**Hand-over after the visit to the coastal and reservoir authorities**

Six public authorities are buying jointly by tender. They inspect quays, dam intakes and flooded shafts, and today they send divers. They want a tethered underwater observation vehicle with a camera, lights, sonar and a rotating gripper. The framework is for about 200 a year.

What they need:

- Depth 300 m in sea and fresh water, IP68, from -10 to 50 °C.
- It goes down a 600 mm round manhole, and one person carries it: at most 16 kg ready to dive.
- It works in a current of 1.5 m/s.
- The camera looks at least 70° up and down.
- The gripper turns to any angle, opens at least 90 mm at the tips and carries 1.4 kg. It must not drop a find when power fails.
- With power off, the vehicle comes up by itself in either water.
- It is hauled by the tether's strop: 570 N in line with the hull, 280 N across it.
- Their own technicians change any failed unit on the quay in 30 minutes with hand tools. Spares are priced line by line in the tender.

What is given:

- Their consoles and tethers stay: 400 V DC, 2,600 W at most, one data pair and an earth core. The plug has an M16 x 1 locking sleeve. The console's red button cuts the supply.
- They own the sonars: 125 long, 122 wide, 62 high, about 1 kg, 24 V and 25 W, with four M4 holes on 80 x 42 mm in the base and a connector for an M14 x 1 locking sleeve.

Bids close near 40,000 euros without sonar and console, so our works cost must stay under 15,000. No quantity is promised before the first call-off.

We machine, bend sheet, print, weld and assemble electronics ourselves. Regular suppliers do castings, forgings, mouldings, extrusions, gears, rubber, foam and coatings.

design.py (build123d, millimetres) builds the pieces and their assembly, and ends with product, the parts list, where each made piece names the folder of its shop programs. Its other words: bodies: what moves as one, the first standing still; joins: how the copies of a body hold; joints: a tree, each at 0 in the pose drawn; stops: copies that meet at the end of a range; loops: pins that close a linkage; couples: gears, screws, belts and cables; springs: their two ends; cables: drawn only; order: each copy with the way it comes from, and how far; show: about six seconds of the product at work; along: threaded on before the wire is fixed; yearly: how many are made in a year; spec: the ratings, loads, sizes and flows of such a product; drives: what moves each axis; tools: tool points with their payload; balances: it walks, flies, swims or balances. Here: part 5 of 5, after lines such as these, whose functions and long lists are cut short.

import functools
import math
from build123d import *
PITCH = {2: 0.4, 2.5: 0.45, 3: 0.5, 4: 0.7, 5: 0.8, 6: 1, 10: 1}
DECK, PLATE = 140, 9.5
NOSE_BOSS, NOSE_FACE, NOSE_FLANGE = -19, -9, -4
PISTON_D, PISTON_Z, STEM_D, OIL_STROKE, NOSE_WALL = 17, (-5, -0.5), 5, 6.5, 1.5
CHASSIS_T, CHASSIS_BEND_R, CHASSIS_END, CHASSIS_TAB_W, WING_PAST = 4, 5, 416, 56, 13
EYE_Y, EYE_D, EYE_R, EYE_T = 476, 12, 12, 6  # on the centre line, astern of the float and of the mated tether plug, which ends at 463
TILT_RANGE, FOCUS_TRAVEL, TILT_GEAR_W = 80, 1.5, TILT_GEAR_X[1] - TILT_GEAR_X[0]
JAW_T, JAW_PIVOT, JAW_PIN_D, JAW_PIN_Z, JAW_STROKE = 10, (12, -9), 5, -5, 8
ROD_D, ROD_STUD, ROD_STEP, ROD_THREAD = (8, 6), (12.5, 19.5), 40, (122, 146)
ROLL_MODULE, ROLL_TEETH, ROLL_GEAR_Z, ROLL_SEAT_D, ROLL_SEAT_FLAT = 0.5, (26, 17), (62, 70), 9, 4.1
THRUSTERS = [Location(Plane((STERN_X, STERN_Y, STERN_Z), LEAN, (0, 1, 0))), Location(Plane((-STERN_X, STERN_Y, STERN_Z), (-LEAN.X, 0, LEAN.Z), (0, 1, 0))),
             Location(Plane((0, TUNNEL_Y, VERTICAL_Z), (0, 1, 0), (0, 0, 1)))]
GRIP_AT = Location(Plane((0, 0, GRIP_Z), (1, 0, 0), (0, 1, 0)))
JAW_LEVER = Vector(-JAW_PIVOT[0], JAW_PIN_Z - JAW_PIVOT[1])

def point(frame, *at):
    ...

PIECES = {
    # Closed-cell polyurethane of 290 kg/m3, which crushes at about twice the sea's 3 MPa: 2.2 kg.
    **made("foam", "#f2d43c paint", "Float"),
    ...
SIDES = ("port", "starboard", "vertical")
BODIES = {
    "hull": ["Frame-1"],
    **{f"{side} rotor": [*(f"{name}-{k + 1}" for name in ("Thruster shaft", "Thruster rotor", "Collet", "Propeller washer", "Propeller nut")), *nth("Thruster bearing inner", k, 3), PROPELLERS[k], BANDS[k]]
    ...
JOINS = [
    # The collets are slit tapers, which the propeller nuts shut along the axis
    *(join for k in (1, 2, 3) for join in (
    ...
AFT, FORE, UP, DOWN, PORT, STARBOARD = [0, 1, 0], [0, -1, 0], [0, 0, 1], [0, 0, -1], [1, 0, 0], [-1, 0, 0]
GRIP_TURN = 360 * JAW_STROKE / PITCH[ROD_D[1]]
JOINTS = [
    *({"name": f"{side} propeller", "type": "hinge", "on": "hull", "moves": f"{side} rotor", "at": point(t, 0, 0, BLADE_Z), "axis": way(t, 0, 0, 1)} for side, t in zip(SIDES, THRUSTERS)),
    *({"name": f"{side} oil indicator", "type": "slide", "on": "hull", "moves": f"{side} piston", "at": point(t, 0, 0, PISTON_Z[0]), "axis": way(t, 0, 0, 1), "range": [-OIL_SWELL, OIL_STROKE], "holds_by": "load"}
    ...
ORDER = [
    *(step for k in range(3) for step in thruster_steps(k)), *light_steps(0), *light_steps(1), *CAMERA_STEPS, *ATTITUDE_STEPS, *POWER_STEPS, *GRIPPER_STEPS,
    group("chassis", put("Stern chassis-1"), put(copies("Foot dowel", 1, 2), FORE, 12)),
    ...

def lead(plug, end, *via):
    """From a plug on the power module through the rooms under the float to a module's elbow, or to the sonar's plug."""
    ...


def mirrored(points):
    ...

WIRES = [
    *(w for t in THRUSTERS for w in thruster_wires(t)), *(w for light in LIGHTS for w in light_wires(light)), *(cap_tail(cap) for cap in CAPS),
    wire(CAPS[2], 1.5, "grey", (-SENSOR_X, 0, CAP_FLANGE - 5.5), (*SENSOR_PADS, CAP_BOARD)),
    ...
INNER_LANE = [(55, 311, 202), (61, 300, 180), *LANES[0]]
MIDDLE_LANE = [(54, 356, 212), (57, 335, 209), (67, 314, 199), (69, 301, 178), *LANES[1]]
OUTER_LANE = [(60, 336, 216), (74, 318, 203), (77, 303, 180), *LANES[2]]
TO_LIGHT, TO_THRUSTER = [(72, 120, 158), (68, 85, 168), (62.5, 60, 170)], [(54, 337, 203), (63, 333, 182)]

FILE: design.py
# Rails: tether 400 V, 4.5 A rated and 6.5 A at peak, cut by the console's red stop button, through the tether fuse to the bus converter; the data pair goes to the modem, the earth core to the housing, and a strap from there to the lid.
#   48 V, 65 A from the bus converter (52 A at peak), behind 20 A for each port of the power board: three thruster boards (10.5 A rated, 16 A peak) and two light boards (1.1 A, each with a fuse
#   of 2 A), by the 5-pin bus leads; each makes its own 12 V.
#   24 V from the power board, limited at 3.4 A: sonar (1.05 A) and camera (0.6 A) by the two 9-pin ports, which are wired alike, so that either lead may take either.
#   12 V from the power board, limited at 3.7 A: gripper (1.45 A) and attitude module (0.05 A), by the bus ports.
#   Each 24 and 12 V outlet has an electronic fuse that holds a fault to 1.7 A and then opens; with all other loads on, that stays under the rail's limit.
#   12 V, 1 A from a converter of its own on the power board: modem.
# Each thruster's stator hangs on its own board's bridge, which senses back-EMF and stops when RS-485 commands time out; the oil carries the board's heat to the pod.
# Each command carries a ceiling for the current that the board draws; the three together stay at 48 A, less 1 A for each ohm of the tether.
# The bridge switches at 60 kHz on 250 uF of ceramics, 220 of them on its capacitor board; cans would not bear the oil's 3 MPa.
# Camera board (9-pin lead): 5 V for the tilt servo with its potentiometer, the camera with its focus motor, and the video processor.
# Gripper board (bus lead): a bridge and an encoder input each for the roll and the grip motor.  Attitude board (bus lead): nine-axis sensor, and the depth sensor by I2C.
# Light board (bus lead): constant current, 1 A for the flood and 0.33 A for the spot field of the LED board; a thermistor dims it out of water.
CABLES = [
    lead((2, 0), 0, *TO_THRUSTER), lead((3, 0), 1, *mirrored(TO_THRUSTER)),
    lead((2, 1), 3, *OUTER_LANE, *TO_LIGHT), lead((3, 1), 4, *mirrored(OUTER_LANE + TO_LIGHT)),
    lead((0, 0), 5, *INNER_LANE, (57, 152, 154), (42, 134, 168)),
    lead((1, 0), 8, *mirrored(INNER_LANE), (-58, 155, 149), (-42, 148, 138), (-32, 154, 120)),
    lead((4, 0), 2, (52, 358, 204), (49, 338, 196), (48, 310, 186), (43, 286, 176), (37, 266, 157), (31, 258, 138)),
    lead((4, 1), 6, *MIDDLE_LANE, (60, 156, 150), (42, 146, 138), (42, 152, 112), (44, 185, 85), (42, 235, 80), (30, 260, 68)),
    lead((5, 0), 7, *mirrored(MIDDLE_LANE), (-71, 150, 156), (-76, 126, 177), (-84, 114, 190)),
    *WIRES,
]

product = {
    "name": "Observation ROV with sonar and rotating gripper",
    "yearly": 200,
    "pieces": PIECES,
    "bodies": BODIES,
    "joins": JOINS,
    "joints": JOINTS,
    "stops": [{"joint": "push rod", "at": 0, "between": ["Jaw-1", "Jaw-2"]}, {"joint": "push rod", "at": JAW_STROKE, "between": ["Clevis-1", "Jaw yoke-1"]}],
    "loops": [{"between": [f"{side} jaw", "rod"], "type": "slot", "at": point(GRIP_AT, 0, 0, JAW_PIN_Z), "axis": UP, "along": [s * JAW_LEVER.X, JAW_LEVER.Y, 0]}
              for side, s in (("port", 1), ("starboard", -1))],
    "couples": [{"follows": "servo output", "drive": "camera tilt", "ratio": -1, "between": ["Servo gear-1", "Tilt wheel-1"]},
                {"follows": "roll pinion", "drive": "gripper roll", "ratio": -ROLL_TEETH[0] / ROLL_TEETH[1], "between": ["Roll pinion-1", "Roll wheel-1"]},
                {"follows": "push rod", "drive": "grip", "ratio": PITCH[ROD_D[1]] / 360, "between": ["Push rod-1", "Drive nut-1"]}],
    "springs": [{"copy": f"Compensator spring-{k + 1}", "from": ["hull", point(t, 0, 0, NOSE_BOSS + NOSE_WALL)], "to": [f"{SIDES[k]} piston", point(t, 0, 0, PISTON_Z[0])]} for k, t in enumerate(THRUSTERS)],
    "drives": [*({"joint": f"{side} propeller", "by": [f"Thruster stator-{k + 1}", f"Thruster rotor-{k + 1}"], "rated": 0.85, "peak": 1.3, "speed": 30000} for k, side in enumerate(SIDES)),
               {"joint": "camera tilt", "by": ["Tilt servo-1", "Servo shaft-1"], "rated": 0.08, "peak": 0.18, "speed": 120},
               {"joint": "camera focus", "by": ["Camera module-1", "Lens-1"], "rated": 2, "peak": 3, "speed": 2},
               # It holds the grip motor's 0.6 N m, the seal's drag, and the payload 30 off the axis.
               {"joint": "gripper roll", "by": ["Roll motor-1", "Roll motor shaft-1"], "rated": 1.17, "peak": 1.45, "speed": 48},
               # The grip motor's current is limited to 1 A, or 0.6 N m: 1100 N in the rod, 80 N at the jaws' tips. A stroke takes 4 s.
               {"joint": "grip", "by": ["Grip motor-1", "Grip motor shaft-1"], "rated": 0.6, "peak": 0.6, "speed": 720, "with": "gripper roll"}],
    "tools": [{"on": "Jaw yoke-1", "at": point(GRIP_AT, 0, 0, -70), "payload_kg": 1.4}],
    "balances": True,
    "cables": CABLES,
    "order": ORDER,
    "show": [{"light": True, "seconds": 0.4},
             {"move": {"port propeller": 1080, "starboard propeller": -1080, "vertical propeller": 720, "camera tilt": 45, "grip": GRIP_TURN / 2}, "seconds": 2, "steady": True},
             {"move": {"camera tilt": -45, "camera focus": FOCUS_TRAVEL, "grip": GRIP_TURN, "gripper roll": 90}, "seconds": 2, "steady": True},
             {"move": {"port propeller": 0, "starboard propeller": 0, "vertical propeller": 1800, "camera tilt": 0, "grip": GRIP_TURN / 4, "gripper roll": 180}, "seconds": 3, "steady": True}],
    # With the float's 2.2 kg, oil and leads it comes to 14 kg and displaces 14.1 L: it floats within 3 degrees of level, 0.1 kg light in fresh water and 0.4 kg in the sea.
    "spec": {"grams": 13000, "size": [None, None, 257], "depth_m": 300, "ip": 68, "volts": 400, "watts": 2600, "use": "underwater, salt water, outdoor", "celsius": [-10, 50], "rpm": 5000,
             # Hauled, it swings into line with the tether; across that line the eye takes twice the vehicle's weight, as when it is snatched off a deck.
             "loads": [{"on": "Strop eye-1", "newtons": newtons, "way": pull, "at": [0, EYE_Y + EYE_D / 2, DECK + CHASSIS_T + EYE_T / 2]} for newtons, pull in ((570, AFT), (280, UP))]},
}
